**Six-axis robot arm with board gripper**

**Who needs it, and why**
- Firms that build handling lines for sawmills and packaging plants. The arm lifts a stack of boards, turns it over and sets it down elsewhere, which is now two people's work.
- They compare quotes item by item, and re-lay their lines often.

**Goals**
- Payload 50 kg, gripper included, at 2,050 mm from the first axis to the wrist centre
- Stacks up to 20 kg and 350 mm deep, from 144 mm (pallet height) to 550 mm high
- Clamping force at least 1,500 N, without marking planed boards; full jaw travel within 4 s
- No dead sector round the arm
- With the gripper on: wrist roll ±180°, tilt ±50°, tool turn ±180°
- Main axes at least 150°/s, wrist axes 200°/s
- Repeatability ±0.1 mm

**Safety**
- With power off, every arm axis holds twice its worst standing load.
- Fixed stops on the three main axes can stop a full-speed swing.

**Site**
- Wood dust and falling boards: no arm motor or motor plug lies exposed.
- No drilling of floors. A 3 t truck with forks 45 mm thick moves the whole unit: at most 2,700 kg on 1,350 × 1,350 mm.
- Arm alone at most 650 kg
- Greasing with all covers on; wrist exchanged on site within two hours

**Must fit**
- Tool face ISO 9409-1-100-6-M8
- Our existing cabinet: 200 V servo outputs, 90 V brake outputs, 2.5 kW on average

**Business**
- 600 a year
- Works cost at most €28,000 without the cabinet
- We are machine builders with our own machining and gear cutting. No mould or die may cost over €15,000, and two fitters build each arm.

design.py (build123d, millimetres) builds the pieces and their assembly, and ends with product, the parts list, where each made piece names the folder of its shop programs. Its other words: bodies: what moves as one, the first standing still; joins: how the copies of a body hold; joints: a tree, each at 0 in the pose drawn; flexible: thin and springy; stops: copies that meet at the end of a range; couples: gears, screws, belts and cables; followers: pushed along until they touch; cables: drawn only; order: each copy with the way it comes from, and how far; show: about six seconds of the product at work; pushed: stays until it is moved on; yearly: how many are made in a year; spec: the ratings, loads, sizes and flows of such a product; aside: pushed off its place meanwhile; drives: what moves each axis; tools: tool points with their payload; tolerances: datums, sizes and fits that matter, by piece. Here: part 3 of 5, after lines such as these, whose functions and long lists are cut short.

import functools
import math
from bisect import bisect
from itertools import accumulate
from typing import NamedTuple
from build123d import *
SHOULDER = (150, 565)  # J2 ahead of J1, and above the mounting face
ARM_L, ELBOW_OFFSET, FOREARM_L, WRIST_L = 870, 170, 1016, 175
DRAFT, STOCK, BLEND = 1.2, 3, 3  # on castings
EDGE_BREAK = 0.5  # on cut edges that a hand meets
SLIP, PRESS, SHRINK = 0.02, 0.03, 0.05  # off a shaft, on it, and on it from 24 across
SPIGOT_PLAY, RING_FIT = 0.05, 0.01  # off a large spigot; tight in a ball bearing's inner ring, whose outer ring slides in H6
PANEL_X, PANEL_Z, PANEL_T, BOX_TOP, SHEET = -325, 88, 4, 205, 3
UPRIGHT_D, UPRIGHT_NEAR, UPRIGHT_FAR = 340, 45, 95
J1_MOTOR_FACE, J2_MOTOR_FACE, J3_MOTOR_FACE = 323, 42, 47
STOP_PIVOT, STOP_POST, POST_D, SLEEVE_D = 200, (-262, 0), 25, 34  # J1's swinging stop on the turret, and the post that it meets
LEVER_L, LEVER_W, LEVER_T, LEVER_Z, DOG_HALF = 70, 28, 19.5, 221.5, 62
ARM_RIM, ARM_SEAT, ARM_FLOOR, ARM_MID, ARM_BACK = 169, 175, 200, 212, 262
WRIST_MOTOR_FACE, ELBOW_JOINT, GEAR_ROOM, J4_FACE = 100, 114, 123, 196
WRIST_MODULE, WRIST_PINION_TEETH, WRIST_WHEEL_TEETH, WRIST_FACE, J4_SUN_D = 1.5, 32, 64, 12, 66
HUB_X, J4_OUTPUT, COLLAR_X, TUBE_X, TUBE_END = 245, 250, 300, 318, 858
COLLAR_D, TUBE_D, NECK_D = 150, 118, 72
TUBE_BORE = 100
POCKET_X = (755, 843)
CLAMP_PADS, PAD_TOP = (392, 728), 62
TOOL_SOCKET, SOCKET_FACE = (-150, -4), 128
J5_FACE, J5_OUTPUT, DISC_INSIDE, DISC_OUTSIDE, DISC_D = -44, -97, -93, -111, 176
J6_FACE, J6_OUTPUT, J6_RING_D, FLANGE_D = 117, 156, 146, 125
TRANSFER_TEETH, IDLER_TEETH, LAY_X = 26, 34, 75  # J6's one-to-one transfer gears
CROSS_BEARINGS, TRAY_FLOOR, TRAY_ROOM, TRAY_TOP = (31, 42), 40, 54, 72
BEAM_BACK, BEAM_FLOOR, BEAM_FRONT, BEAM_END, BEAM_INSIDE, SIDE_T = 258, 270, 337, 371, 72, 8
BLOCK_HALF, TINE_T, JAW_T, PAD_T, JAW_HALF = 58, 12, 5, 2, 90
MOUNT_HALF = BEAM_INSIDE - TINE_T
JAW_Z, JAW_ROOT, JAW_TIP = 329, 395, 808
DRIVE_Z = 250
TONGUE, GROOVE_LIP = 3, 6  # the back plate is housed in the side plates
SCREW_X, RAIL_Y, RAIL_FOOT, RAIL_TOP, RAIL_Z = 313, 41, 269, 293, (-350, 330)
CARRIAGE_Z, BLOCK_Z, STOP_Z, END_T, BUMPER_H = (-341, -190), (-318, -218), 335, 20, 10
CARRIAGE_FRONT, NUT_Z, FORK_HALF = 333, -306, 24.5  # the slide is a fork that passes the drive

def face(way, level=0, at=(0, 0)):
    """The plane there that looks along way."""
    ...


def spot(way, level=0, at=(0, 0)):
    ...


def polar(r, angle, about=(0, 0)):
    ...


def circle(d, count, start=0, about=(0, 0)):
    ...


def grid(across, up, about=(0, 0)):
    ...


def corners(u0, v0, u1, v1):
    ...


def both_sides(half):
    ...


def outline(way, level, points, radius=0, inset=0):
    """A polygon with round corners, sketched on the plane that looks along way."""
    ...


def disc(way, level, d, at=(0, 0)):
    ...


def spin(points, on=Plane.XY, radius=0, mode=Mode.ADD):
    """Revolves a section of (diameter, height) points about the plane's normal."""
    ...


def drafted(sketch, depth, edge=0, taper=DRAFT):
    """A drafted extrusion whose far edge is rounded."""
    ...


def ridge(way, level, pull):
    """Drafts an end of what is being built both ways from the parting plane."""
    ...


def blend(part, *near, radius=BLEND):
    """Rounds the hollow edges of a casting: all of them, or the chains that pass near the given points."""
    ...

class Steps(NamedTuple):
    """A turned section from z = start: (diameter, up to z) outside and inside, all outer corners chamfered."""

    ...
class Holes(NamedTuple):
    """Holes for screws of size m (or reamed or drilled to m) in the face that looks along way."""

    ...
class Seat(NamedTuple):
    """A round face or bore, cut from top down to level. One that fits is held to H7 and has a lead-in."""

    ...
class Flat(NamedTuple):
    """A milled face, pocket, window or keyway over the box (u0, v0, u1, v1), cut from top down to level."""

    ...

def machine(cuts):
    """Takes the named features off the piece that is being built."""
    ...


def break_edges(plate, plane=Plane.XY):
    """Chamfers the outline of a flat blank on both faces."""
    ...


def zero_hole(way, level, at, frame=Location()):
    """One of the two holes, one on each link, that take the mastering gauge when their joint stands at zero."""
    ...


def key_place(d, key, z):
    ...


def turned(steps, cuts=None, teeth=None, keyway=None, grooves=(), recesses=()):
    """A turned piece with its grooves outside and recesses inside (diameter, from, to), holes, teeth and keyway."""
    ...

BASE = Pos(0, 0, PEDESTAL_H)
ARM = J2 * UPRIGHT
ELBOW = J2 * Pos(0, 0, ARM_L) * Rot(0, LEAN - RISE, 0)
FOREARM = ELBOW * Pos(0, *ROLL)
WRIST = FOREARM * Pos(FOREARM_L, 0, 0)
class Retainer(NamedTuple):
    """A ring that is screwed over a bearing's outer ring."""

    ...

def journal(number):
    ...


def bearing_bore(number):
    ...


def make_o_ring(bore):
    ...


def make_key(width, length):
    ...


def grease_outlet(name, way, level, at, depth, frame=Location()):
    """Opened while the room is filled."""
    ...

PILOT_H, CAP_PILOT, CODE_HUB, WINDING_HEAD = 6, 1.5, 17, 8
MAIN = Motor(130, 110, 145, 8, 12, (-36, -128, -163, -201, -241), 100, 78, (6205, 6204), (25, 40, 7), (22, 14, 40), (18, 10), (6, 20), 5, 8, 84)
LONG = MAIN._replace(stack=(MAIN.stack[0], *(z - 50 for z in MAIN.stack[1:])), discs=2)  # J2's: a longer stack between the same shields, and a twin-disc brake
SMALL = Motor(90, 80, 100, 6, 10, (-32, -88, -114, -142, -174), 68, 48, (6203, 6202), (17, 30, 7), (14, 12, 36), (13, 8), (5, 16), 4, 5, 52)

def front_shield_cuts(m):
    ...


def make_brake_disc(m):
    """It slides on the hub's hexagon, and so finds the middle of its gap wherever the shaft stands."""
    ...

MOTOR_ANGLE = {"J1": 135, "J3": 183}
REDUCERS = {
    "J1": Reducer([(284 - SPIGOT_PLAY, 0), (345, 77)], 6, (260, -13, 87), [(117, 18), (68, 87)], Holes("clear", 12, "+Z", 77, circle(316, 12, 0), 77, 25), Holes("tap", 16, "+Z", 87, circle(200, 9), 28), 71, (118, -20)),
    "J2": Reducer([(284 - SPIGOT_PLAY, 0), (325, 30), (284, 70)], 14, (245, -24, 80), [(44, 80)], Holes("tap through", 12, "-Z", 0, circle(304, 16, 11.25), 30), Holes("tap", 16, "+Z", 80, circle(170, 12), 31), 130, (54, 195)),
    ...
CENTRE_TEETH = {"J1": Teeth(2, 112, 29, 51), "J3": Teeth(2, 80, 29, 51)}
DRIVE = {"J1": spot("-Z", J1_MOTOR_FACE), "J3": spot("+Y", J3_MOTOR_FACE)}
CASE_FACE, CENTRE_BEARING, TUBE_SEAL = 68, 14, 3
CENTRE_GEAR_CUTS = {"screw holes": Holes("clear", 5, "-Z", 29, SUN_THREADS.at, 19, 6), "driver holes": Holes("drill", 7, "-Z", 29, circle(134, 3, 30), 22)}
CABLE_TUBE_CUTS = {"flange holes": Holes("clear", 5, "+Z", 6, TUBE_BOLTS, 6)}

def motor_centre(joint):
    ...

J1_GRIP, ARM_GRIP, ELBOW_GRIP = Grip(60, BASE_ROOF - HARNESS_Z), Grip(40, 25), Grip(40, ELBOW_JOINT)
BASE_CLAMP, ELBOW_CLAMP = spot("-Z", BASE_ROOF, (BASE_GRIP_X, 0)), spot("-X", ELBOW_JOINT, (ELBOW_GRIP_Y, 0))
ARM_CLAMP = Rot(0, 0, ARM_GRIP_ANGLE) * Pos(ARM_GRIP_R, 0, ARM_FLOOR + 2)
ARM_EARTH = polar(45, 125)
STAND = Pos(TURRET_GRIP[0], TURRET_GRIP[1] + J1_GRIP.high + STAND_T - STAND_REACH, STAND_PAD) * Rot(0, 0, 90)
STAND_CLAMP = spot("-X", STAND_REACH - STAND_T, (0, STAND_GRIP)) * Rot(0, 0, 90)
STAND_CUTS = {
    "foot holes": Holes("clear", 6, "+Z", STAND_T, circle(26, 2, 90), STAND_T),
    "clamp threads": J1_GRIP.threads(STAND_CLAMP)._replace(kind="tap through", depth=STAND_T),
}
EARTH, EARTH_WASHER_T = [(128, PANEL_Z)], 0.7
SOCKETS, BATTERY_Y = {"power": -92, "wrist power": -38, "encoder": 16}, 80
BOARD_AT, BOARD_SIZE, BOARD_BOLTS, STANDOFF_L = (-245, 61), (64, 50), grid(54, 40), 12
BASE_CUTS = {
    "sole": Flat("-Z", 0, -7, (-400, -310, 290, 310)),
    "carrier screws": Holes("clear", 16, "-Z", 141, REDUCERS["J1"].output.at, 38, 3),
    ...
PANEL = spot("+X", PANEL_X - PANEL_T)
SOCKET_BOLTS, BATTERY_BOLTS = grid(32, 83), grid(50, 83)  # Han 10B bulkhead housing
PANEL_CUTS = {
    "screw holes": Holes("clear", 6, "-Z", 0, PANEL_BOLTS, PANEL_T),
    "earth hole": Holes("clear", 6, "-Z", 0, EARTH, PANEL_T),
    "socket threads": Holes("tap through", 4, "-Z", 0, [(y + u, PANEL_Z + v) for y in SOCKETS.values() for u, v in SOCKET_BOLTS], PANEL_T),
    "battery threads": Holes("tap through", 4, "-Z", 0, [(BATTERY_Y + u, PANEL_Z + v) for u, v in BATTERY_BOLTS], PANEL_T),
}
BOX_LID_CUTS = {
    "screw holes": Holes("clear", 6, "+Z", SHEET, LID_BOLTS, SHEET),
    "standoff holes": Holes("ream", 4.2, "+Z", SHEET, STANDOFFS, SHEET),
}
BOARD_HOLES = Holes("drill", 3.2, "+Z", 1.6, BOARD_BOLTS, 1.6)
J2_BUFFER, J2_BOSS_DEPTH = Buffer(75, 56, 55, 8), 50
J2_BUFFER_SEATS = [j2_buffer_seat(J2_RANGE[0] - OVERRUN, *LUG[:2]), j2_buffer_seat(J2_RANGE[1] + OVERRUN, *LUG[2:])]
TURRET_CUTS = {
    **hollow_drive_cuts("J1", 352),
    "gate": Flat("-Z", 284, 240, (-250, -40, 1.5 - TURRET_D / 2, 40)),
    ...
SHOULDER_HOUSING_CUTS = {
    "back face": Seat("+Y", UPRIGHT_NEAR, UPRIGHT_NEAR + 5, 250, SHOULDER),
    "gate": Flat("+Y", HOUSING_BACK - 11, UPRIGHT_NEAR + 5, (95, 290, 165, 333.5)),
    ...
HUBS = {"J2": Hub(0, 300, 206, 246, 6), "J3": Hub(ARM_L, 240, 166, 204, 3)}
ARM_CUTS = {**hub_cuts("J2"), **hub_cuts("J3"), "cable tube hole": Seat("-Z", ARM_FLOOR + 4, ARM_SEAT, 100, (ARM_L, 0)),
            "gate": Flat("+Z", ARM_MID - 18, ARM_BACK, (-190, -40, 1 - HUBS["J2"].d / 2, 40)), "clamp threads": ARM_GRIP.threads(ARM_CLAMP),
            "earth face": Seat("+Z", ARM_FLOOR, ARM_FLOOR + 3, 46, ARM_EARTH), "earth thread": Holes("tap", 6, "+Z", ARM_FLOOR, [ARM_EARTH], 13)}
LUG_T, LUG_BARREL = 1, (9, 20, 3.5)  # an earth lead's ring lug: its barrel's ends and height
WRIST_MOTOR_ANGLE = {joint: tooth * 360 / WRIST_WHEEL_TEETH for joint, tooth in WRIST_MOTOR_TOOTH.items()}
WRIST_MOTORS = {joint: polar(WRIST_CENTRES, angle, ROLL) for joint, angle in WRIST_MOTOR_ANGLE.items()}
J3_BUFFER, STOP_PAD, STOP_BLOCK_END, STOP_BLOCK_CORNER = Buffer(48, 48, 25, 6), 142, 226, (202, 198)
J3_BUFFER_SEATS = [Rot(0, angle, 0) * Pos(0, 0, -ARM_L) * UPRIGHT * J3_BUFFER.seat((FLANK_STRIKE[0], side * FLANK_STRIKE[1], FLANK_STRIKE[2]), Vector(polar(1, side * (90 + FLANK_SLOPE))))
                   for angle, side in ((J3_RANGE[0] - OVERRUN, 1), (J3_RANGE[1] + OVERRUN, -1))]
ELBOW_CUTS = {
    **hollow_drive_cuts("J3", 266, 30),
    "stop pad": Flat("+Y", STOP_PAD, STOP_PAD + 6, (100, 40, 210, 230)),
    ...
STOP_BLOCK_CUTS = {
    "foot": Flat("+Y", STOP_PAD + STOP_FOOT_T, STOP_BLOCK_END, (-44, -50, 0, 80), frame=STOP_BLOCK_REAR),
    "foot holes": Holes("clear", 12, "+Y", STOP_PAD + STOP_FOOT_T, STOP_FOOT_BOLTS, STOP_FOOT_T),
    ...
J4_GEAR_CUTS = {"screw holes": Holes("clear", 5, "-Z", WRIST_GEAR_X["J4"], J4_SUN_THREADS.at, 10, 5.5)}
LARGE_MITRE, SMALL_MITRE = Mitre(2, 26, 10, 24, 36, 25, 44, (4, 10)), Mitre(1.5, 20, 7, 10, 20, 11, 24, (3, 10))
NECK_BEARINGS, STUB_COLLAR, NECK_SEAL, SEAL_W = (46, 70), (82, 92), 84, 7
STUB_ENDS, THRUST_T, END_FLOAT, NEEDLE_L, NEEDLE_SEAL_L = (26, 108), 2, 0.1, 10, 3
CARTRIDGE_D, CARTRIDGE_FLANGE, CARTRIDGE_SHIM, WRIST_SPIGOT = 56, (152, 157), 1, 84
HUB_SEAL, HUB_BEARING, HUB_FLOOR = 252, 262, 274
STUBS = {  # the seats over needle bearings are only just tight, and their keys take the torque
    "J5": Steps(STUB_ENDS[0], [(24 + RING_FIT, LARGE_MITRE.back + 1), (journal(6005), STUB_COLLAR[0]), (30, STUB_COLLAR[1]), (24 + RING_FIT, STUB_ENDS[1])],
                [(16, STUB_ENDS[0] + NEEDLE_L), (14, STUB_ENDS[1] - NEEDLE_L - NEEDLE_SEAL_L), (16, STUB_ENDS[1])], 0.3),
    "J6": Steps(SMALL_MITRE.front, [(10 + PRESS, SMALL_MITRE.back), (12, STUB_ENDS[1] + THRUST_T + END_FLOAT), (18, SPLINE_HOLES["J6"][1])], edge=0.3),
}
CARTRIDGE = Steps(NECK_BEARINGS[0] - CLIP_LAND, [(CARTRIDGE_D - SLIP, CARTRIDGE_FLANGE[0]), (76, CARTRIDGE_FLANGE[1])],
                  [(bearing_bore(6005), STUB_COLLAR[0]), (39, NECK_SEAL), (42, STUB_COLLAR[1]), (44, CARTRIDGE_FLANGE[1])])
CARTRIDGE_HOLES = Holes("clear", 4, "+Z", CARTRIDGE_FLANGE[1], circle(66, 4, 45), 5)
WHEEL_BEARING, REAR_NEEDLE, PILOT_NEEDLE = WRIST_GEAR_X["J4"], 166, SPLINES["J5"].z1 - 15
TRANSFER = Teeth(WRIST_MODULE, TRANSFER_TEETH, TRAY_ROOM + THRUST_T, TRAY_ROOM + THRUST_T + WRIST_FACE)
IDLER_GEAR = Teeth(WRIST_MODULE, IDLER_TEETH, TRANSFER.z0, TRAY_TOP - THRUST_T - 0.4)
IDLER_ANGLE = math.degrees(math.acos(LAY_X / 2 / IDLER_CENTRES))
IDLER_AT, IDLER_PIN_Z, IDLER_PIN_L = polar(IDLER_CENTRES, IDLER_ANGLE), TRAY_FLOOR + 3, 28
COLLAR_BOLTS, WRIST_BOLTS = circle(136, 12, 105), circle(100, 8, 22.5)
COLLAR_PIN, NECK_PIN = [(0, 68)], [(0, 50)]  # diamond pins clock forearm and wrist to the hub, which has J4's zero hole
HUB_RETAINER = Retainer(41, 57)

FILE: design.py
FOREARM_HUB = Steps(HUB_X, [(COLLAR_D, COLLAR_X)], [(120, J4_OUTPUT), (34, HUB_SEAL), (40, HUB_BEARING), (bearing_bore(6005), HUB_FLOOR), (106, COLLAR_X - 5), (112, COLLAR_X)])
FOREARM_HUB_CUTS = {
    "carrier screws": Holes("clear", 8, "+Z", HUB_FLOOR, REDUCERS["J4"].output.at, HUB_FLOOR - J4_OUTPUT),
    "collar threads": Holes("tap", 8, "+Z", COLLAR_X, COLLAR_BOLTS, 20),
    "pin hole": Holes("ream", 8, "+Z", COLLAR_X, COLLAR_PIN, 11, blind=True),
    "retainer threads": HUB_RETAINER.holes("tap", HUB_FLOOR, 9),
    "J4 zero hole": zero_hole("+Y", COLLAR_D / 2, (0, HUB_BEARING)),
}


def make_forearm_hub():
    return turned(FOREARM_HUB, FOREARM_HUB_CUTS)


@functools.cache
def forearm_outside():
    with BuildPart() as tube:
        spin([(0, COLLAR_X - 12), (COLLAR_D, COLLAR_X - 12), (COLLAR_D, TUBE_X + 2), (TUBE_D, TUBE_X + 3), (TUBE_D, TUBE_END + 8), (0, TUBE_END + 8)], face("+X"), 2)
        ridge("-X", COLLAR_X - 8, "+Z")
        ridge("+X", TUBE_END + 4, "+Z")
        for x in CLAMP_PADS:
            add(drafted(outline("+Z", 48, grid(32, 60, (x, 0)), 8), PAD_TOP + 2 - 48, taper=5))
        blend(tube.part)
    return tube.part


@functools.cache
def forearm_room():
    with BuildPart() as room:
        spin([(0, 230), (TUBE_BORE, 232), (TUBE_BORE, 670), (60, 715), (60, 915), (0, 917)], face("+X"), 5)
    return room.part


SCREW_POCKETS = {f"screw pocket {k + 1}": Flat("+Z", 38, 62, (POCKET_X[0], -32, POCKET_X[1], 32), 6, Rot(45 + 90 * k, 0, 0)) for k in range(4)}
FOREARM_CUTS = {
    "spigot end": Seat("-X", COLLAR_X - 4, COLLAR_X - 11, 170),
    "collar face": Seat("-X", COLLAR_X, COLLAR_X - 4, 170, fits=True, spigot=112 - SPIGOT_PLAY),
    "collar screws": Holes("clear", 8, "-X", COLLAR_X, COLLAR_BOLTS, TUBE_X + 1 - COLLAR_X),
    "collar pin hole": Holes("ream", 8, "-X", COLLAR_X, COLLAR_PIN, 11),
    "wrist face": Seat("+X", TUBE_END, TUBE_END + 6, 136),
    "wrist seat": Seat("+X", TUBE_END - 5, TUBE_END, WRIST_SPIGOT, fits=True),
    "wrist screws": Holes("clear", 8, "+X", TUBE_END, WRIST_BOLTS, TUBE_END - POCKET_X[1] + 1),
    "wrist pin hole": Holes("ream", 8, "+X", TUBE_END, NECK_PIN, 11),
    **{f"pad {k + 1}": Flat("+Z", PAD_TOP, PAD_TOP + 4, (x - 26, -44, x + 26, 44)) for k, x in enumerate(CLAMP_PADS)},
    "pad threads": Holes("tap", 5, "+Z", PAD_TOP, [(x, y) for x in CLAMP_PADS for y in (-22, 22)], 9),
    **SCREW_POCKETS,
}
COLLAR_BACK = {"screw face": Seat("+X", TUBE_X, TUBE_X + 6, 160, spigot=TUBE_D + 3)}


@functools.cache
def forearm_milled():
    with BuildPart() as tube:
        add(forearm_outside())
        add(forearm_room(), mode=Mode.SUBTRACT)
        machine(FOREARM_CUTS | COLLAR_BACK)
    return tube.part


def forearm_faces(tube):
    """The milled faces whose rims lie open to the hand."""
    flats = tube.faces().filter_by(GeomType.PLANE)
    middles = {"collar face": (COLLAR_X, 0, 0), "screw face": (TUBE_X, 0, 0), "wrist face": (TUBE_END, 0, 0), **{f"pad {k + 1}": (x, 0, PAD_TOP) for k, x in enumerate(CLAMP_PADS)}}
    return {name: flats.sort_by(lambda flat: (flat.center() - middle).length)[0] for name, middle in middles.items()}


def make_forearm():
    with BuildPart() as tube:
        add(forearm_milled())
        pockets = tube.edges().filter_by_position(Axis.X, POCKET_X[0] - 1, POCKET_X[1] + 1)
        mouths = pockets.filter_by(lambda edge: math.hypot((edge @ 0.5).Y, (edge @ 0.5).Z) > TUBE_D / 2 - EDGE_BREAK)
        chamfer([*mouths, *(edge for flat in forearm_faces(tube.part).values() for edge in flat.outer_wire().edges())], EDGE_BREAK)
    return tube.part


CONDUIT_D, CLAMP_H = 24, 26
CLAMP_HOLES = Holes("clear", 5, "+Z", 5, [(0, -22), (0, 22)], 5)
BRACKET_T, BRACKET_REACH, BRACKET_H, BRACKET_W, BRACKET_ENDS, BRACKET_SLANT = 5, 50, 96, 62, (-12, -24), 30
BRACKET_CUTS = {
    "foot holes": Holes("clear", 5, "+Z", BRACKET_T, CLAMP_HOLES.at, BRACKET_T),
    "driver holes": Holes("drill", 10, "+Z", BRACKET_H, CLAMP_HOLES.at, BRACKET_T),
    "clamp threads": Holes("tap through", 5, "+Z", BRACKET_H, [(v + 8, u) for u, v in CLAMP_HOLES.at], BRACKET_T),
}


@functools.cache
def make_conduit_clamp():
    with BuildPart() as clamp:
        extrude(outline("+Z", 0, grid(28, 56), 5), CLAMP_HOLES.depth)
        extrude(outline("+Z", 0, grid(28, 24)), CLAMP_H)
        extrude(disc("+X", 0, CONDUIT_D + 10, (0, CLAMP_H)), 22, both=True)
        extrude(outline("+Z", CLAMP_H, grid(16, 12), 3), 30)  # latch
        extrude(disc("+X", 0, CONDUIT_D + 2, (0, CLAMP_H)), 22, both=True, mode=Mode.SUBTRACT)
        machine({"screw holes": CLAMP_HOLES})
    return clamp.part


def make_conduit_bracket():
    t, reach, high, slant, (toe, lip) = BRACKET_T, BRACKET_REACH, BRACKET_H, BRACKET_SLANT, BRACKET_ENDS
    mitre = t * math.tan(math.radians(22.5))
    outer, inner = [(reach - slant, 0), (reach, slant), (reach, high)], [(reach - t, high - t), (reach - t, slant + mitre), (reach - slant - mitre, t)]
    with BuildPart() as bracket:
        with BuildSketch(Plane.XZ) as side:
            Polygon((toe, 0), *outer, (lip, high), (lip, high - t), *inner, (toe, t), align=None)
            for bends, radius in ((inner, t + 1), (outer, 2 * t + 1)):
                fillet([side.vertices().sort_by_distance(p)[0] for p in bends], radius)
        extrude(amount=BRACKET_W / 2, both=True)
        machine(BRACKET_CUTS)
    return bracket.part


# ================================================================ wrist
NECK_END = TUBE_END - FOREARM_L
DISC_BOLTS, DISC_PIN = [polar(78, a) for a in (-40, -26, -12, 12, 26, 40)], [polar(78, 0)]
TRAY_BOLTS, TRAY_PINS = [(90, -42), (90, 42)], [(80, -30), (80, 30)]
BOSS_CORE_D = 28  # the cross shaft's boss is cored through
WRIST_ZERO = 36  # the zero holes of J5 and J6 lie this far round from the far side
TRAY_LID_BOLTS = [*(polar(65.5, a) for a in (90, 150, 210, 270)), (60, -51), (60, 51), (98, -25), (98, 25)]


@functools.cache
def wrist_housing_outside():
    with BuildPart() as housing:
        spin([(0, J5_FACE - 10), (134, J5_FACE - 10), (134, -29), (94, -28), (94, TRAY_FLOOR + 1), (52, TRAY_FLOOR + 2), (52, TRAY_ROOM + 8), (0, TRAY_ROOM + 8)], face("+Y"), 3)
        ridge("-Y", J5_FACE - 4, "+Z")
        ridge("+Y", TRAY_ROOM + STOCK, "+Z")
        spin([(0, NECK_END - 12), (TUBE_D, NECK_END - 12), (TUBE_D, -136), (100, -130), (NECK_D, -118), (NECK_D, -20), (0, -20)], face("+X"), 3)
        ridge("-X", NECK_END - 8, "+Z")
    return housing.part


@functools.cache
def wrist_housing_room():
    with BuildPart() as room:
        spin([(0, NECK_END - 46), (50, NECK_END - 45), (50, -55), (60, -50), (60, -25), (40, -14), (0, -14)], face("+X"))
        spin([(0, -91), (70, -90), (70, 26), (BOSS_CORE_D, 26), (BOSS_CORE_D, 90), (0, 91)], face("+Y"), 3)
    return room.part


SHIM_FACE = CARTRIDGE_SHIM - CARTRIDGE_FLANGE[0]
WRIST_HOUSING_CUTS = {
    "J5 face": Seat("-Y", J5_FACE, J5_FACE - 6, 150),
    "J5 reducer seat": Seat("-Y", J5_FACE + 5, J5_FACE, 94, fits=True),
    "gear room": Seat("-Y", CROSS_BEARINGS[0] - 2, J5_FACE + 5, 77),
    "J5 case threads": Holes("tap", 6, "-Y", J5_FACE, REDUCERS["J5"].case_holes.at, 10.5),
    "boss end": Seat("+Y", TRAY_ROOM, TRAY_ROOM + 5, 70),
    "seal track": Seat("+Y", TRAY_FLOOR - 2, TRAY_ROOM, 110, fits=True, spigot=45),
    "cross bearing seat": Seat("+Y", CROSS_BEARINGS[0], TRAY_ROOM, bearing_bore(6202), fits=True),
    "mitre way": Seat("+Y", CROSS_BEARINGS[0] - 3, CROSS_BEARINGS[0], 33),
    "spigot end": Seat("-X", NECK_END - 4, NECK_END - 11, 136),
    "flange face": Seat("-X", NECK_END, NECK_END - 4, 136, fits=True, spigot=WRIST_SPIGOT - SPIGOT_PLAY),
    "shim face": Seat("-X", SHIM_FACE, NECK_END - 4, CARTRIDGE.outside[1][0] + 1),
    "cartridge seat": Seat("-X", 1 - CARTRIDGE.start, SHIM_FACE, CARTRIDGE_D, fits=True),
    "cartridge threads": Holes("tap", 4, "-X", SHIM_FACE, CARTRIDGE_HOLES.at, 8),
    "J5 zero hole": zero_hole("+Y", TUBE_D / 2, (NECK_END + 11, 0), Rot(WRIST_ZERO, 0, 0)),
    "flange threads": Holes("tap", 8, "-X", NECK_END, WRIST_BOLTS, 17),
    "pin hole": Holes("ream", 8, "-X", NECK_END, NECK_PIN, 11),
}


def make_wrist_housing():
    with BuildPart() as housing:
        add(wrist_housing_outside())
        add(wrist_housing_room(), mode=Mode.SUBTRACT)
        machine(WRIST_HOUSING_CUTS)
    return housing.part


BODY_PLATE = 105


@functools.cache
def wrist_body_casting():
    with BuildPart() as casting:
        spin([(0, 40), (J6_RING_D - 4, 40), (J6_RING_D, BODY_PLATE), (J6_RING_D - 1, J6_FACE + STOCK), (0, J6_FACE + STOCK)], face("+X"))
        with BuildSketch(Plane.XZ) as nose:  # clears the neck at both ends of J5's range
            Polygon((47.5, 0), polar(150, -55, (47.5, 0)), polar(150, 55, (47.5, 0)), align=None)
            fillet(nose.vertices().sort_by(Axis.X)[0], 25)
        extrude(amount=80, both=True, mode=Mode.INTERSECT)
        extrude(outline("+Z", 0, [(30, TRAY_FLOOR + 2), (BODY_PLATE - STOCK, TRAY_FLOOR + 4), (BODY_PLATE - STOCK, 100), (30, 100)], 4), 80, both=True, mode=Mode.SUBTRACT)
        add(drafted(outline("-X", BODY_PLATE, corners(J5_OUTPUT - 1, -63, -38, 63), 8), 57, 4))  # shoulder for the disc
    return casting.part


WRIST_BODY_CUTS = {
    "J6 face": Seat("+X", J6_FACE, J6_FACE + 7, 164),
    "gate": Flat("+X", BODY_PLATE - 11, J6_FACE + 1, (J6_RING_D / 2 - 0.8, -30, 110, 30)),
    "J6 reducer seat": Seat("+X", J6_FACE - 5, J6_FACE, 105, fits=True),
    "spur stage room": Seat("+X", J6_FACE - 24, J6_FACE - 5, 58),
    "input way": Seat("+X", LAY_X, J6_FACE - 24, 36),
    "J6 case threads": Holes("tap", 6, "+X", J6_FACE, REDUCERS["J6"].case_holes.at, 12),
    "gear case face": Flat("+Y", TRAY_FLOOR, 76, (30, -90, BODY_PLATE, 90)),
    "lay bearing seat": Seat("+Y", CROSS_BEARINGS[0], TRAY_FLOOR, bearing_bore(6202), (LAY_X, 0), fits=True),
    "mitre room": Seat("+Y", -10, CROSS_BEARINGS[0], 33, (LAY_X, 0)),
    "gear case threads": Holes("tap", 6, "+Y", TRAY_FLOOR, TRAY_BOLTS, 12),
    "gear case pin holes": Holes("ream", 8, "+Y", TRAY_FLOOR, TRAY_PINS, 11),
    "zero hole": zero_hole("+Y", J6_RING_D / 2, (J6_FACE - 6, 0), Rot(WRIST_ZERO, 0, 0)),
    "disc seat": Seat("-Y", DISC_INSIDE, J5_OUTPUT - 3, DISC_D),
    "reducer room": Seat("-Y", -26, DISC_INSIDE, 139),
    "disc threads": Holes("tap", 8, "-Y", DISC_INSIDE, DISC_BOLTS, 18),
    "pin hole": Holes("ream", 8, "-Y", DISC_INSIDE, DISC_PIN, 11),
    **grease_outlet("wrist", "-Z", -J6_RING_D / 2, (BODY_PLATE - 2, 0), 57, Rot(18, 0, 0)),
}


def make_wrist_body():
    with BuildPart() as piece:
        add(wrist_body_casting())
        machine(WRIST_BODY_CUTS)
    return piece.part


WRIST_DISC = Steps(-DISC_INSIDE, [(DISC_D - SLIP, -DISC_OUTSIDE)], [(84, -J5_OUTPUT), (0, -DISC_OUTSIDE - 2), (96, -DISC_OUTSIDE - 1), (132, -DISC_OUTSIDE)], 1)
WRIST_DISC_CUTS = {
    "carrier screws": Holes("clear", 8, "+Z", -DISC_OUTSIDE - 2, REDUCERS["J5"].output.at, 12, 6),
    "body screws": Holes("clear", 8, "+Z", -DISC_OUTSIDE, DISC_BOLTS, DISC_INSIDE - DISC_OUTSIDE, 8),
    "pin hole": Holes("ream", 8, "+Z", -DISC_OUTSIDE, DISC_PIN, DISC_INSIDE - DISC_OUTSIDE),
    "nipple thread": Holes("tap through", 6, "+Z", -DISC_OUTSIDE - 2, [(0, 0)], 12),
}


def make_wrist_disc():
    return turned(WRIST_DISC, WRIST_DISC_CUTS)


def gear_case_outline(level):
    with BuildSketch(Plane.XY.offset(level)) as plan:
        with BuildLine():
            ThreePointArc(polar(71, 80), (-71, 0), polar(71, -80))
            FilletPolyline(polar(71, -80), (BODY_PLATE - 1, -53), (BODY_PLATE - 1, 53), polar(71, 80), radius=10)
        make_face()
    return plan.sketch


GEAR_CASE_CUTS = {  # on the far side
    "grease room": Seat("+Z", TRAY_ROOM, TRAY_TOP, 120),
    "lay gear room": Seat("+Z", TRAY_ROOM, TRAY_TOP, TRANSFER.tip + 3, (LAY_X, 0)),
    "idler room": Seat("+Z", TRAY_ROOM, TRAY_TOP, IDLER_GEAR.tip + 3, IDLER_AT),
    "idler pin seat": Seat("+Z", IDLER_PIN_Z, TRAY_ROOM, 12 - PRESS, IDLER_AT, fits=True),
    "pin holes": Holes("ream", 8, "+Z", TRAY_TOP, TRAY_PINS, TRAY_TOP - TRAY_FLOOR),
    "seal seat": Seat("+Z", TRAY_FLOOR + 4, TRAY_ROOM, 62, fits=True),
    "boss hole": Seat("+Z", TRAY_FLOOR - 1, TRAY_FLOOR + 4, 50),
    "bearing seat": Seat("+Z", TRAY_FLOOR - 1, TRAY_ROOM, bearing_bore(6202), (LAY_X, 0), fits=True),
    "screw holes": Holes("clear", 6, "+Z", TRAY_TOP, TRAY_BOLTS, TRAY_TOP - TRAY_FLOOR, 12),
    "lid threads": Holes("tap", 4, "+Z", TRAY_TOP, TRAY_LID_BOLTS, 9),
}
GEAR_LID_T = 5
GEAR_LID_HOLES = Holes("clear", 4, "+Z", GEAR_LID_T, TRAY_LID_BOLTS, GEAR_LID_T)

def make_wrist_gear_case():
    with BuildPart() as case:
        extrude(gear_case_outline(TRAY_FLOOR), TRAY_TOP - TRAY_FLOOR, dir=(0, 0, 1))
        machine(GEAR_CASE_CUTS)
    return case.part


def make_wrist_gear_lid():
    with BuildPart() as lid:
        extrude(gear_case_outline(0), GEAR_LID_T, dir=(0, 0, 1))
        machine({"screw holes": GEAR_LID_HOLES})
    return lid.part


# The tool face is ISO 9409-1-100-6-M8.
FLANGE_BOLTS, FLANGE_PIN = circle(100, 6), [(0, 50)]
TOOL_FLANGE = Steps(J6_OUTPUT - 2, [(FLANGE_D, WRIST_L)], [(84, J6_OUTPUT), (0, WRIST_L - 6), (63, WRIST_L)])
TOOL_FLANGE_CUTS = {
    "carrier screws": Holes("clear", 8, "+Z", WRIST_L - 6, REDUCERS["J6"].output.at, 15, 8),
    "tool threads": Holes("tap", 8, "+Z", WRIST_L, FLANGE_BOLTS, 14),
    "pin hole": Holes("ream", 8, "+Z", WRIST_L, FLANGE_PIN, 12),
    "J6 zero hole": zero_hole("+X", FLANGE_D / 2, (0, WRIST_L - 10), Rot(0, 0, WRIST_ZERO)),
}


def make_tool_flange():
    return turned(TOOL_FLANGE, TOOL_FLANGE_CUTS)


# ================================================================ gripper
TOOL_ADAPTER = Steps(WRIST_L - 5, [(63 - SLIP, WRIST_L), (116, WRIST_L + 14), (82, WRIST_L + 28), (68, BEAM_BACK), (34 - SLIP, BEAM_BACK + 4)], [(22, BEAM_BACK + 4)])
BEAM_PINS = circle(54, 2)  # they take J6's reversing torque
TOOL_ADAPTER_CUTS = {
    "flange screws": Holes("clear", 8, "-Z", WRIST_L, FLANGE_BOLTS, 14),
    "pin hole": Holes("ream", 8, "-Z", WRIST_L, FLANGE_PIN, 14),
    "beam threads": Holes("tap", 8, "+Z", BEAM_BACK, circle(51, 6, 30), 21),
    "beam pin holes": Holes("ream", 8, "+Z", BEAM_BACK, BEAM_PINS, 11),
}


def make_tool_adapter():
    return turned(TOOL_ADAPTER, TOOL_ADAPTER_CUTS)


SIDES = (("near", "-Y", -1), ("far", "+Y", 1))
BACK_T = BEAM_FLOOR - BEAM_BACK
EDGE_BOLTS = [(BEAM_BACK + BACK_T / 2, z) for z in range(-325, 326, 130)]
MOUNT_Z, END_Z = (STOP_Z + BEAM_END) / 2, END_T / 2 - BEAM_END
END_BOLT_X, END_PIN_X, EAR_X, BACK_BOLT_Y = 282, 302, 312, (-22, 22)
RAIL_BOLTS, RAIL_W, RAIL_GROOVE = list(range(RAIL_Z[0] + 10, RAIL_Z[1], 60)), 15, 15.2
DRIVE_BOLTS, GUSSET_BOLTS = grid(36, 72, (0, DRIVE_Z)), [(0, 140), (0, 185)]  # between the rails, where a driver reaches through the slide's fork
DRIVE_PILOT, NUT_D, DRIVE_SHIM, ALIGN_ROOM = 64, 28, 1, 1  # gear motor and ball nut stand clear in their holes
DRIVE_FACE = BEAM_BACK - DRIVE_SHIM
TINE_BOLTS, TINE_PINS = [(323, 250), (313, 284), (323, 318)], [(304, 250), (304, 318)]  # the dowels take the grip's moment
FIXED_TINE_BOLTS, MOUNT_BOLT, FIXED_TINE_PINS = [(325, 298), (305, 322)], [(285, MOUNT_Z)], [(284, 298), (325, 355)]
SPARE_HOLES = [(324, z) for z in range(-362, -180, 60)]
BUMPERS = [(SCREW_X, -RAIL_Y), (SCREW_X, RAIL_Y)]
JAW_BOLT_X = (420, 520, 620)
BACK_PLATE_CUTS = {
    "adapter seat": Seat("+X", BEAM_BACK - 0.5, BEAM_FLOOR, 34, fits=True),
    "drive hole": Seat("+X", BEAM_BACK - 0.5, BEAM_FLOOR, DRIVE_PILOT + ALIGN_ROOM, (0, DRIVE_Z), fits=True),
    **{f"{name} rail groove": Flat("+X", RAIL_FOOT, BEAM_FLOOR, (side * RAIL_Y - RAIL_GROOVE / 2, -BEAM_END - 10, side * RAIL_Y + RAIL_GROOVE / 2, BEAM_END + 10), 6.5) for name, _, side in SIDES},
    "adapter screws": Holes("sunk", 8, "+X", BEAM_FLOOR, TOOL_ADAPTER_CUTS["beam threads"].at, BACK_T),
    "pin holes": Holes("ream", 8, "+X", BEAM_FLOOR, BEAM_PINS, BACK_T),
    "drive screws": Holes("clear", 5, "+X", BEAM_FLOOR, DRIVE_BOLTS + GUSSET_BOLTS, BACK_T, 6.5),
    "jaw block screws": Holes("clear", 8, "+X", BEAM_FLOOR, [(y, z) for z in (MOUNT_Z, END_Z) for y in BACK_BOLT_Y], BACK_T),
    "rail threads": Holes("tap through", 4, "+X", RAIL_FOOT, [(y, z) for y in (-RAIL_Y, RAIL_Y) for z in RAIL_BOLTS], RAIL_FOOT - BEAM_BACK),
    **{f"{name} edge threads": Holes("tap", 5, way, side * (BEAM_INSIDE + TONGUE), EDGE_BOLTS, 13) for name, way, side in SIDES},
}
BACK_PLATE = ((BEAM_BACK, -BEAM_INSIDE - TONGUE, -BEAM_END), (BEAM_FLOOR, BEAM_INSIDE + TONGUE, BEAM_END))


def milled(box, cuts):
    """A block between two corners, with its features."""
    with BuildPart() as block:
        with Locations(box[0]):
            Box(*(b - a for a, b in zip(*box)), align=Align.MIN)
        machine(cuts)
    return block.part


def make_back_plate():
    with BuildPart() as plate:
        add(milled(BACK_PLATE, {}))
        break_edges(plate, Plane.YZ)
        machine(BACK_PLATE_CUTS)
    return plate.part


def side_plate_cuts(side):
    """The groove hands the rails' load from the back plate to the side plates, which carry the beam's moment."""
    out, into, floor = {"near": (("+Z", SIDE_T), "-Z", TONGUE), "far": (("-Z", 0), "+Z", SIDE_T - TONGUE)}[side]
    return {
        "groove": Flat(into, floor, SIDE_T - out[1], (BEAM_BACK - SPIGOT_PLAY, -BEAM_END - 12, BEAM_FLOOR, BEAM_END + 12), 5.5),
        "screw holes": Holes("clear", 5, *out, [*EDGE_BOLTS, (END_BOLT_X, END_Z)], SIDE_T),
        "tine screws": Holes("sunk", 8, *out, FIXED_TINE_BOLTS, SIDE_T),
        "mount screw": Holes("sunk", 8, *out, MOUNT_BOLT, SIDE_T),
        "tine pins": Holes("ream", 10, *out, FIXED_TINE_PINS, SIDE_T),
        "end pin": Holes("ream", 8, *out, [(END_PIN_X, END_Z)], SIDE_T),
        "spare holes": Holes("drill", 8, *out, SPARE_HOLES, SIDE_T),
    }


def side_plate_blank():
    with BuildPart() as plate:
        extrude(outline("+Z", 0, corners(BEAM_BACK - GROOVE_LIP, -BEAM_END - 2, BEAM_FRONT, BEAM_END), 2), SIDE_T)
    return plate.part


def make_side_plate(side):
    with BuildPart() as plate:
        add(side_plate_blank())
        break_edges(plate)
        machine(side_plate_cuts(side))
    return plate.part


# The ball screw is held at its foot by a matched pair of bearings, a lock nut and a retainer; its head floats in the gear motor's hollow shaft.
# The rails set its line: the nut's screws are tightened with the slide at the foot; then the slide is run up to the head, where the gear motor
# finds its place sideways, is shimmed to height within 0.03 and is tightened
SPINDLE_RETAINER, SPINDLE_BEARINGS = Retainer(22, 38), (-16, -8)
END_PLATE = ((BEAM_FLOOR, -BEAM_INSIDE, -END_T), (BEAM_FRONT, BEAM_INSIDE, 0))
END_PLATE_CUTS = {
    "bearing seat": Seat("+Z", SPINDLE_BEARINGS[0], 0, bearing_bore(7001), (SCREW_X, 0), fits=True),
    "screw way": Seat("+Z", -END_T - 1, SPINDLE_BEARINGS[0], 22, (SCREW_X, 0)),
    **{f"{name} tine notch": Flat("+Z", -END_T - 1, 0, (EAR_X, side * 77 - 20, BEAM_FRONT + 15, side * 77 + 20), 5.5) for name, _, side in SIDES},
    "retainer threads": SPINDLE_RETAINER.holes("tap", 0, 9, (SCREW_X, 0)),
    "bumper threads": Holes("tap", 6, "+Z", 0, BUMPERS, 12),
    "back threads": Holes("tap", 8, "-X", BEAM_FLOOR, [(y, -END_T / 2) for y in BACK_BOLT_Y], 16),
    **{f"{name} edge thread": Holes("tap", 5, way, side * BEAM_INSIDE, [(END_BOLT_X, -END_T / 2)], 10) for name, way, side in SIDES},
    **{f"{name} pin hole": Holes("ream", 8, way, side * BEAM_INSIDE, [(END_PIN_X, -END_T / 2)], 13, blind=True) for name, way, side in SIDES},
}


def make_end_plate():
    return milled(END_PLATE, END_PLATE_CUTS)


FIXED_BLOCK = ((BEAM_FLOOR, -MOUNT_HALF, STOP_Z), (BEAM_FRONT, MOUNT_HALF, BEAM_END))
FIXED_BLOCK_CUTS = {
    "back threads": Holes("tap", 8, "-X", BEAM_FLOOR, [(y, MOUNT_Z) for y in BACK_BOLT_Y], 16),
    "bumper threads": Holes("tap", 6, "-Z", STOP_Z, BUMPERS, 12),
    **{f"{name} side thread": Holes("tap", 8, way, side * MOUNT_HALF, MOUNT_BOLT, 17) for name, way, side in SIDES},
}


def make_fixed_block():
    return milled(FIXED_BLOCK, FIXED_BLOCK_CUTS)


NUT_BOLTS = circle(38, 4, 45, (SCREW_X, 0))
CARRIAGE = ((RAIL_TOP, -BLOCK_HALF, CARRIAGE_Z[0]), (CARRIAGE_FRONT, BLOCK_HALF, CARRIAGE_Z[1]))
CARRIAGE_CUTS = {
    **{name: Flat("+X", RAIL_TOP - 1, CARRIAGE_FRONT, (-FORK_HALF, NUT_Z, FORK_HALF, top), radius) for name, top, radius in (("fork", CARRIAGE_Z[1] + 20, 12), ("fork corners", NUT_Z + 20, 4.5))},
    "block screws": Holes("clear", 4, "+X", CARRIAGE_FRONT, [p for y in (-RAIL_Y, RAIL_Y) for z in BLOCK_Z for p in grid(26, 26, (y, z))], CARRIAGE_FRONT - RAIL_TOP),
    "nut hole": Seat("-Z", NUT_Z + 1, CARRIAGE_Z[0], NUT_D + ALIGN_ROOM, (SCREW_X, 0), fits=True),
    "nut threads": Holes("tap", 5, "+Z", NUT_Z, NUT_BOLTS, 13),
    **{f"{name} tine threads": Holes("tap", 8, way, side * BLOCK_HALF, [(x, -z) for x, z in TINE_BOLTS], 16) for name, way, side in SIDES},
    **{f"{name} pin holes": Holes("ream", 10, way, side * BLOCK_HALF, [(x, -z) for x, z in TINE_PINS], 11, blind=True) for name, way, side in SIDES},
}


def make_jaw_slide():
    return milled(CARRIAGE, CARRIAGE_CUTS)


def tine_cuts(kind):
    """The right and the left tine of the slide differ in the face that is countersunk; the fixed ones are pinned to the side plates."""
    jaw = {"jaw threads": Holes("tap", 5, "-Y", JAW_Z, [(x, TINE_T / 2) for x in JAW_BOLT_X], 13)}
    through = lambda how, m, at: Holes(how, m, *(("-Z", 0) if kind == "left" else ("+Z", TINE_T)), at, TINE_T)
    if kind == "fixed":
        return {"threads": through("tap through", 8, FIXED_TINE_BOLTS), "screw hole": through("clear", 8, MOUNT_BOLT), "pin holes": through("ream", 10, FIXED_TINE_PINS), **jaw}
    return {"screw holes": through("sunk", 8, TINE_BOLTS), "pin holes": through("ream", 10, TINE_PINS), **jaw}


def tine_blank(kind):
    heel, back, step = BEAM_FRONT + 3, BEAM_END - 2, BEAM_END - END_T - 2
    if kind == "fixed":
        root = [(BEAM_FLOOR + 2, back), (BEAM_FLOOR + 2, 286), (heel, 286)]
    else:
        root = [(EAR_X + 4, back), (EAR_X + 4, step), (RAIL_TOP + 1, step), (RAIL_TOP + 1, 238), (heel, 238)]
    with BuildPart() as tine:
        with BuildSketch() as side:
            Polygon((heel, JAW_Z), (JAW_TIP - 4, JAW_Z), (JAW_TIP - 4, JAW_Z + 5), (535, back), *root, align=None)
            fillet([v for v in side.vertices() if (v.X, v.Y) == (heel, JAW_Z)], 20)
            fillet([v for v in side.vertices() if (v.X, v.Y) in root], 5)
        extrude(amount=TINE_T)
    return tine.part


@functools.cache
def make_tine(kind):
    with BuildPart() as tine:
        add(tine_blank(kind))
        break_edges(tine)
        machine(tine_cuts(kind))
    return tine.part


def jaw_holes(half):
    return Holes("sunk", 5, "+Z", JAW_T, [(x, side * (half + TINE_T / 2)) for x in JAW_BOLT_X for side in (-1, 1)], JAW_T)


def jaw_plate_blank():
    with BuildPart() as plate:
        extrude(outline("+Z", 0, corners(JAW_ROOT, -JAW_HALF, JAW_TIP, JAW_HALF), 5), JAW_T)
    return plate.part


def make_jaw_plate(half):
    with BuildPart() as plate:
        add(jaw_plate_blank())
        break_edges(plate)
        machine({"screw holes": jaw_holes(half)})
    return plate.part


def make_jaw_pad():
    with BuildPart() as pad:
        extrude(outline("+Z", 0, corners(JAW_ROOT, -JAW_HALF, JAW_TIP, JAW_HALF), 4, 1), PAD_T)
    return pad.part


GUSSET_CUTS = {"edge threads": Holes("tap", 5, "+X", BEAM_BACK, [(z, TINE_T / 2) for _, z in GUSSET_BOLTS], 12)}


def make_drive_gusset():
    with BuildPart() as gusset:
        extrude(outline("+Z", 0, [(BEAM_BACK, 68), (BEAM_BACK, DRIVE_Z - 42), (180, DRIVE_Z - 42), (180, DRIVE_Z - 50), (BEAM_BACK - 8, 68)], 2), TINE_T)
        machine(GUSSET_CUTS)
    return gusset.part


RAIL_HOLES = Holes("clear", 4, "+X", RAIL_FOOT + 12.5, [(0, z) for z in RAIL_BOLTS], 12.5, 5.5)
BLOCK_THREADS = Holes("tap", 4, "+X", RAIL_TOP, grid(26, 26), 6.5)
NUT_HOLES = Holes("clear", 5, "+Z", NUT_Z + 9, NUT_BOLTS, 9)
DRIVE_THREADS = Holes("tap", 5, "+X", DRIVE_FACE, DRIVE_BOLTS, 12)
GEAR_HEAD_THREADS = Holes("tap", 5, "-X", 165, grid(74, 74, (0, DRIVE_Z)), 14)
DRIVE_TAIL, PLUG_FACE, ENCODER_FACE, SPINDLE_FLAT = -32, 2, 34, 4.5
PLUG_D, PLUG_MOUTH = 68, (-15, -42)
LOCK_NUT_Z, LOCK_NUT_H = END_T - BEAM_END + SPINDLE_BEARINGS[0], 8


@functools.cache
def make_rail():
    return milled(((RAIL_FOOT, -RAIL_W / 2, RAIL_Z[0]), (RAIL_HOLES.level, RAIL_W / 2, RAIL_Z[1])),
                  {"screw holes": RAIL_HOLES, **{f"{name} race": Flat(way, side * 6, side * 8, (RAIL_FOOT + 6, -400, RAIL_FOOT + 10, 400), 1) for name, way, side in SIDES}})


@functools.cache
def make_rail_block():
    with BuildPart() as block:
        extrude(outline("+Z", 0, corners(RAIL_FOOT + 4.5, -17, RAIL_TOP, 17), 1), 28, both=True)
        groove = [(RAIL_FOOT + x, y) for x, y in ((0, 7.55), (6.05, 7.55), (6.05, 6.05), (9.95, 6.05), (9.95, 7.55), (12.55, 7.55))]
        extrude(outline("+Z", 0, both_sides(groove)), 28, both=True, mode=Mode.SUBTRACT)
        machine({"threads": BLOCK_THREADS})
    return block.part


def make_ball_screw():
    steps = Steps(LOCK_NUT_Z - LOCK_NUT_H - 1, [(12, LOCK_NUT_Z + 2), (journal(7001), END_T - BEAM_END), (16, DRIVE_Z - 30), (12 - SLIP, DRIVE_Z + 10)])
    return turned(steps, {"flat": Flat("+X", SPINDLE_FLAT, 7, (-20, DRIVE_Z - 28, 20, DRIVE_Z + 20))})


def make_lock_nut():
    with BuildPart() as nut:
        spin(Steps(-LOCK_NUT_H, [(19, -1), (17, 0)], [(12, 0)], 0.3).section())
        extrude(outline("-Z", 0, grid(17, 20)), LOCK_NUT_H, mode=Mode.INTERSECT)
    return nut.part


def make_ball_nut():
    top = NUT_Z
    with BuildPart() as nut:
        spin(Steps(top - 33, [(NUT_D - SLIP, top), (48, NUT_HOLES.level)], [(16.1, NUT_HOLES.level)]).section(), face("+Z", 0, (SCREW_X, 0)))
        extrude(outline("+Z", top, grid(60, 40, (SCREW_X, 0))), 40, both=True, mode=Mode.INTERSECT)
        machine({"flange holes": NUT_HOLES})
    return nut.part


def make_tool_motor():
    """Servo motor with brake, planetary stage and angle head."""
    at, head = (0, DRIVE_Z), GEAR_HEAD_THREADS.level
    with BuildPart() as motor:
        for x0, x1, side, radius in ((ENCODER_FACE, head, 84, 28), (head, 184, 86, 6), (184, 236, 76, 24), (236, DRIVE_FACE, 84, 6), (DRIVE_FACE, BEAM_FRONT, 44, 5)):
            extrude(outline("+X", x0, grid(side, side, at), radius), x1 - x0)
        extrude(outline("+Z", DRIVE_Z - 42, corners(170, -12, 240, 12)), 10)  # foot on the gusset
        extrude(outline("-Z", DRIVE_Z - 42, corners(160, -50, 190, 50)), 5, mode=Mode.SUBTRACT)
        extrude(disc("+X", DRIVE_FACE, DRIVE_PILOT - SLIP, at), 5)
        spin(Steps(DRIVE_Z - 22, [(20.1, DRIVE_Z - 17.1), (24.1, DRIVE_Z + 15.1)], edge=0).section(), face("+Z", 0, (SCREW_X, 0)), mode=Mode.SUBTRACT)
        machine({"flange threads": DRIVE_THREADS, "gear head threads": GEAR_HEAD_THREADS})
    return motor.part


def make_drive_shim():
    with BuildPart() as shim:
        extrude(outline("+X", DRIVE_FACE, grid(82, 82, (0, DRIVE_Z)), 6), DRIVE_SHIM)
        extrude(disc("+X", DRIVE_FACE, DRIVE_PILOT + ALIGN_ROOM, (0, DRIVE_Z)), DRIVE_SHIM, mode=Mode.SUBTRACT)
        machine({"screw holes": Holes("clear", 5, "+X", BEAM_BACK, DRIVE_BOLTS, DRIVE_SHIM)})
    return shim.part


def make_tool_motor_output():
    with BuildPart() as hub:
        spin(Steps(DRIVE_Z - 27, [(20, DRIVE_Z - 17), (24, DRIVE_Z + 15)], [(12 + SLIP, DRIVE_Z + 15)]).section())
        extrude(outline("+Z", DRIVE_Z - 26, corners(SPINDLE_FLAT + SLIP, -5, 7, 5)), 40)
    return hub.part


def make_tool_encoder():
    with BuildPart() as cap:
        add(drafted(outline("-X", ENCODER_FACE, grid(80, 80, (0, DRIVE_Z)), 22), ENCODER_FACE - PLUG_FACE, 8, 3))
        for at in grid(66, 66, (0, DRIVE_Z)):  # pockets at its corners
            extrude(disc("-X", ENCODER_FACE - 8, 16, at), ENCODER_FACE, mode=Mode.SUBTRACT)
    return cap.part


def make_tool_plug():
    """The conduit leaves it sideways, so that it passes the bracket when J5 tips the gripper up."""
    with BuildPart() as plug:
        add(drafted(disc("-X", PLUG_FACE, PLUG_D), PLUG_FACE - DRIVE_TAIL, 20))
        add(drafted(disc("-Y", 0, CONDUIT_D + 8, (PLUG_MOUTH[0], 0)), -PLUG_MOUTH[1], 1))
    return plug.part


@functools.cache
def make_bumper():
    return turned(Steps(-10, [(6, 0), (20, BUMPER_H)]))


# ================================================================ where the pieces stand
AXES = ("J1", "J2", "J3", "J4", "J5", "J6")
SIZE = dict(zip(AXES, [MAIN, LONG, MAIN] + [SMALL] * 3))
FLIP = Rot(180, 0, 0)
HOLLOW = {"J1": BASE * DRIVE["J1"], "J3": ELBOW * DRIVE["J3"]}
ALONG, AHEAD, NECK, NEAR, FAR = FOREARM * spot("+X"), WRIST * spot("+X"), WRIST * spot("-X"), WRIST * spot("-Y"), WRIST * spot("+Y")
CASE = {"J1": HOLLOW["J1"] * Pos(0, 0, CASE_FACE), "J2": BASE * spot("+Y", UPRIGHT_FAR, SHOULDER), "J3": HOLLOW["J3"] * Pos(0, 0, CASE_FACE),
        "J4": ALONG * Pos(0, 0, J4_FACE), "J5": NEAR * Pos(0, 0, -J5_FACE), "J6": AHEAD * Pos(0, 0, J6_FACE)}
CARRIER = {**CASE, "J2": ARM * Pos(0, 0, UPRIGHT_FAR), "J3": ARM * Pos(ARM_L, 0, J3_MOTOR_FACE + CASE_FACE)}
PAD = {"J1": HOLLOW["J1"] * Pos(*motor_centre("J1")), "J2": BASE * spot("+Y", J2_MOTOR_FACE, SHOULDER), "J3": HOLLOW["J3"] * Pos(*motor_centre("J3")),
       **{joint: ELBOW * spot("+X", WRIST_MOTOR_FACE, at) for joint, at in WRIST_MOTORS.items()}}
MOTOR = {joint: PAD[joint] * Rot(0, 0, turn) for joint, turn in zip(AXES, (0, 90, -90, 0, -90, -90))}
ENCODER = {joint: MOTOR[joint] * Rot(0, 0, 180 * SIZE[joint].large) for joint in AXES}
MESH = {"J2": 0, **MOTOR_ANGLE, **{joint: angle + 180 / WRIST_PINION_TEETH for joint, angle in WRIST_MOTOR_ANGLE.items()}}
ROTOR = {joint: PAD[joint] * Rot(0, 0, MESH[joint]) for joint in AXES}
SUN = {joint: HOLLOW[joint] * Rot(0, 0, MOTOR_ANGLE[joint] + 180 / CENTRE_TEETH[joint].count) for joint in HOLLOW}
TUBE = {joint: CARRIER[joint] * Pos(0, 0, REDUCERS[joint].carrier[2]) for joint in HOLLOW}
CROSS_TURN = 180 / SMALL_MITRE.count
IDLER_TURN = IDLER_ANGLE + (180 - (CROSS_TURN - IDLER_ANGLE) * TRANSFER_TEETH) / IDLER_TEETH
LAY_TURN = -IDLER_ANGLE + (180 - (IDLER_TURN + IDLER_ANGLE) * IDLER_TEETH) / TRANSFER_TEETH
IDLER = FAR * Pos(*IDLER_AT) * Rot(0, 0, IDLER_TURN)
J5_INPUT, CROSS, LAY = NEAR * Rot(0, 0, 180 / LARGE_MITRE.count), FAR * Rot(0, 0, CROSS_TURN), FAR * Pos(LAY_X, 0) * Rot(0, 0, LAY_TURN)
J6_INPUT = AHEAD * Pos(0, 0, LAY_X) * Rot(0, 0, CROSS_TURN - LAY_TURN)
J5_BEARINGS = [ALONG * Pos(0, 0, HUB_BEARING), *(NECK * Pos(0, 0, z) for z in NECK_BEARINGS)]
NEEDLES = [ALONG * Pos(0, 0, REAR_NEEDLE), NECK * Pos(0, 0, STUBS["J5"].inside[1][1]), NECK * Pos(0, 0, STUB_ENDS[0]), IDLER * Pos(0, 0, IDLER_GEAR.z0 + 1.5)]
NEEDLE_SEALS = [*(place * Pos(0, 0, NEEDLE_L) for place in NEEDLES[:2]), *(ALONG * Pos(0, 0, PILOT_NEEDLE + z) for z in (-NEEDLE_SEAL_L, NEEDLE_L))]
BOX_LID = BASE * Pos(0, 0, BOX_TOP)
BOARD = BOX_LID * spot("-Z", SHEET - STANDOFF_L, BOARD_AT)
ARM_LID = {joint: ARM * Pos(hub.x, 0, ARM_BACK) for joint, hub in HUBS.items()}
ON_PANEL = {name: BASE * spot("-X", PANEL_X - PANEL_T, (y, PANEL_Z)) for name, y in {**SOCKETS, "battery": BATTERY_Y}.items()}
TOOL_CONNECTOR = ELBOW * spot("+X", SOCKET_FACE, TOOL_SOCKET)
J2_BUFFERS, J3_BUFFERS = [BASE * seat for seat in J2_BUFFER_SEATS], [ELBOW * seat for seat in J3_BUFFER_SEATS]
SWING_STOP = BASE * Pos(STOP_PIVOT, 0, LEVER_Z)
BRACKET = FOREARM * Pos(CLAMP_PADS[1], 0, PAD_TOP)
CLAMPS = [FOREARM * Pos(CLAMP_PADS[0], 0, PAD_TOP), BRACKET * Pos(8, 0, BRACKET_H) * Rot(0, 0, 90)]
JAWS = [WRIST, WRIST * Rot(180, 0, 0)]  # the fixed and the moving one
TINES = {hand: JAWS[1] * spot("-Y", y) for hand, y in (("right", -BLOCK_HALF), ("left", BLOCK_HALF + TINE_T))}
SIDE_PLATES = {side: WRIST * spot("-Y", y) for side, y in (("near", -BEAM_INSIDE), ("far", BEAM_INSIDE + SIDE_T))}
BEAM_FOOT = WRIST * Pos(0, 0, END_T - BEAM_END)
RETAINERS = {HUB_RETAINER: ALONG * Pos(0, 0, HUB_FLOOR), SPINDLE_RETAINER: BEAM_FOOT * Pos(SCREW_X, 0)}
NIPPLES = [BASE * TURRET_CUTS["J1 nipple thread"].places()[0], BASE * TURRET_CUTS["J2 nipple thread"].places()[0], ELBOW * ELBOW_CUTS["J3 nipple thread"].places()[0],
           ELBOW * ELBOW_CUTS["case nipple thread"].places()[0], NEAR * WRIST_DISC_CUTS["nipple thread"].places()[0]]
OUTLETS = [frame * cut.places()[0] for frame, cuts in ((ELBOW, ELBOW_CUTS), (WRIST, WRIST_BODY_CUTS)) for name, cut in cuts.items() if "outlet thread" in name]
DRAINS = [frame * cut.places()[0] for frame, cuts in ((BASE, BASE_CUTS), (ARM, ARM_CUTS)) for name, cut in cuts.items() if "drain thread" in name]
GRIPS = {"base": (J1_GRIP, BASE * BASE_CLAMP), "turret": (J1_GRIP, BASE * STAND * STAND_CLAMP), "lower arm": (ARM_GRIP, ARM * ARM_CLAMP), "elbow": (ELBOW_GRIP, ELBOW * ELBOW_CLAMP)}
EARTH_POINTS = [BASE * PANEL * PANEL_CUTS["earth hole"].places()[0], ARM * Pos(*ARM_EARTH, ARM_FLOOR)]
EARTH_LUG = EARTH_POINTS[1] * Pos(0, 0, EARTH_WASHER_T) * Rot(0, 0, 25)


def in_motors(m, piece, at=Location(), frames=MOTOR):
    return [frames[joint] * at * piece for joint in AXES if SIZE[joint].frame == m.frame]


def behind_stators(m, piece, at=Location(), frames=MOTOR):
    return [frames[joint] * Pos(0, 0, SIZE[joint].stack[1] - m.stack[1]) * at * piece for joint in AXES if SIZE[joint].frame == m.frame]


def of_length(m, piece, frames=MOTOR):
    return [frames[joint] * piece for joint in AXES if SIZE[joint] is m]


def brake_discs(m):
    return [copy for z in m.disc_levels for copy in of_length(m, Pos(0, 0, z) * make_brake_disc(m), ROTOR)]


def keyed(shaft, *keys):
    return [shaft * key_place(*key) * make_key(*key[1]) for key in keys]


def o_ring(joint, k):
    bore, z = REDUCERS[joint].o_rings[k]
    return (CASE, CARRIER)[k][joint] * Pos(0, 0, z) * make_o_ring(bore)


def heads(holes, *frames):
    """Where the heads of the screws bear: in the counterbore, or on the face that is drilled."""
    return [frame * place * Pos(0, 0, -holes.bore) for frame in frames for place in holes.places()]


def from_behind(holes, *frames, thick=None):
    """The same for screws that enter from the other side."""
    return [frame * place * Pos(0, 0, -(thick or holes.depth)) * Rot(180, 0, 0) for frame in frames for place in holes.places()]


def on_flange(bolts, thick, *frames):
    return [frame * Pos(*at, thick) for frame in frames for at in bolts]


def in_side_plates(holes):
    return [place for side, frame in SIDE_PLATES.items() for place in heads(side_plate_cuts(side)[holes], frame)]


def in_tines(holes):
    return [place for hand, frame in TINES.items() for place in heads(tine_cuts(hand)[holes], frame)]


def tie_screws(m, length):
    return m.tie, length, heads(m.ties("clear", m.stack[3], 0), *(MOTOR[joint] for joint in AXES if SIZE[joint] is m))


def motor_screws(name, m, lengths):
    joints = [joint for joint in AXES if SIZE[joint].frame == m.frame]
    motors = [MOTOR[joint] for joint in joints]
    return {
        f"{name} motor screw": (m.bolt, lengths[0], heads(front_shield_cuts(m)["flange holes"], *motors)),
        f"{name} tie screw": tie_screws(m, lengths[1]),
        f"{name} shaft end screw": (m.end_screw, lengths[2], [ROTOR[joint] * Pos(0, 0, m.nose[2] + 1 + m.washer[2]) for joint in joints]),
    }


SCREWS = {  # name: thread, length, places; class 12.9, and set with thread lock in the drives
    **motor_screws("Main", MAIN, (25, 180, 20)),
    **motor_screws("Wrist", SMALL, (20, 120, 12)),
    "J2 tie screw": tie_screws(LONG, 230),
    "Code disc screw": (3, 10, [ROTOR[joint] * spot("-Z", SIZE[joint].stack[3] - CODE_HUB) for joint in AXES]),
    "Encoder screw": (3, 8, [p for joint in AXES for p in heads(SIZE[joint].encoder_holes("clear", SIZE[joint].stack[3] - 3, 3), ENCODER[joint])]),
    **{f"{joint} case screw": (REDUCERS[joint].case_holes.m, length, heads(REDUCERS[joint].case_holes, CASE[joint])) for joint, length in (("J1", 70), ("J3", 60), ("J4", 45), ("J5", 25), ("J6", 25))},
    "J2 case screw": (12, 60, heads(TURRET_CUTS["J2 case screws"], BASE)),
    "J1 carrier screw": (16, 50, heads(BASE_CUTS["carrier screws"], BASE)),
    "J2 carrier screw": (16, 50, heads(ARM_CUTS["J2 carrier screws"], ARM)),
    "J3 carrier screw": (12, 45, heads(ARM_CUTS["J3 carrier screws"], ARM)),
    "J4 carrier screw": (8, 35, heads(FOREARM_HUB_CUTS["carrier screws"], ALONG)),
    "J5 carrier screw": (8, 16, heads(WRIST_DISC_CUTS["carrier screws"], NEAR)),
    "J6 carrier screw": (8, 20, heads(TOOL_FLANGE_CUTS["carrier screws"], AHEAD)),
    "Centre gear screw": (5, 20, heads(CENTRE_GEAR_CUTS["screw holes"], *SUN.values())),
    "J4 gear screw": (5, 12, heads(J4_GEAR_CUTS["screw holes"], ALONG)),
    "Cable tube screw": (5, 12, heads(CABLE_TUBE_CUTS["flange holes"], *TUBE.values())),
    "Panel screw": (6, 12, heads(PANEL_CUTS["screw holes"], BASE * PANEL)),
    "Earth screw": (6, 16, [EARTH_POINTS[0] * Pos(0, 0, EARTH_WASHER_T)]),
    "Arm earth screw": (6, 12, [EARTH_LUG * Pos(0, 0, LUG_T)]),
    "Harness clamp screw": (5, 12, [p for g, place in GRIPS.values() for p in heads(g.foot_holes, place)]),
    "Harness cap screw": (5, 16, [p for g, place in GRIPS.values() for p in heads(g.cap_holes, place)]),
    "Harness bracket screw": (6, 16, heads(STAND_CUTS["foot holes"], BASE * STAND)),
    "Box lid screw": (6, 12, heads(BOX_LID_CUTS["screw holes"], BOX_LID)),
    "Socket screw": (4, 8, on_flange(SOCKET_BOLTS, 4, *(ON_PANEL[name] for name in SOCKETS)) + on_flange(BATTERY_BOLTS, 4, ON_PANEL["battery"])),
    "Board screw": (3, 8, heads(BOARD_HOLES, BOARD)),

    "Buffer screw": (8, 20, heads(J2_BUFFER.holes, *J2_BUFFERS)),
    "J3 buffer screw": (6, 16, heads(J3_BUFFER.holes, *J3_BUFFERS)),
    "Stop block screw": (12, 110, heads(STOP_BLOCK_CUTS["screw holes"], ELBOW)),
    "Stop foot screw": (12, 40, heads(STOP_BLOCK_CUTS["foot holes"], ELBOW)),
    "Cartridge screw": (4, 12, heads(CARTRIDGE_HOLES, NECK)),
    "Retainer screw": (4, 10, [p for ring, place in RETAINERS.items() for p in heads(ring.holes(), place)]),
    "Shoulder housing screw": (8, 20, from_behind(SHOULDER_HOUSING_CUTS["screw holes"], BASE)),
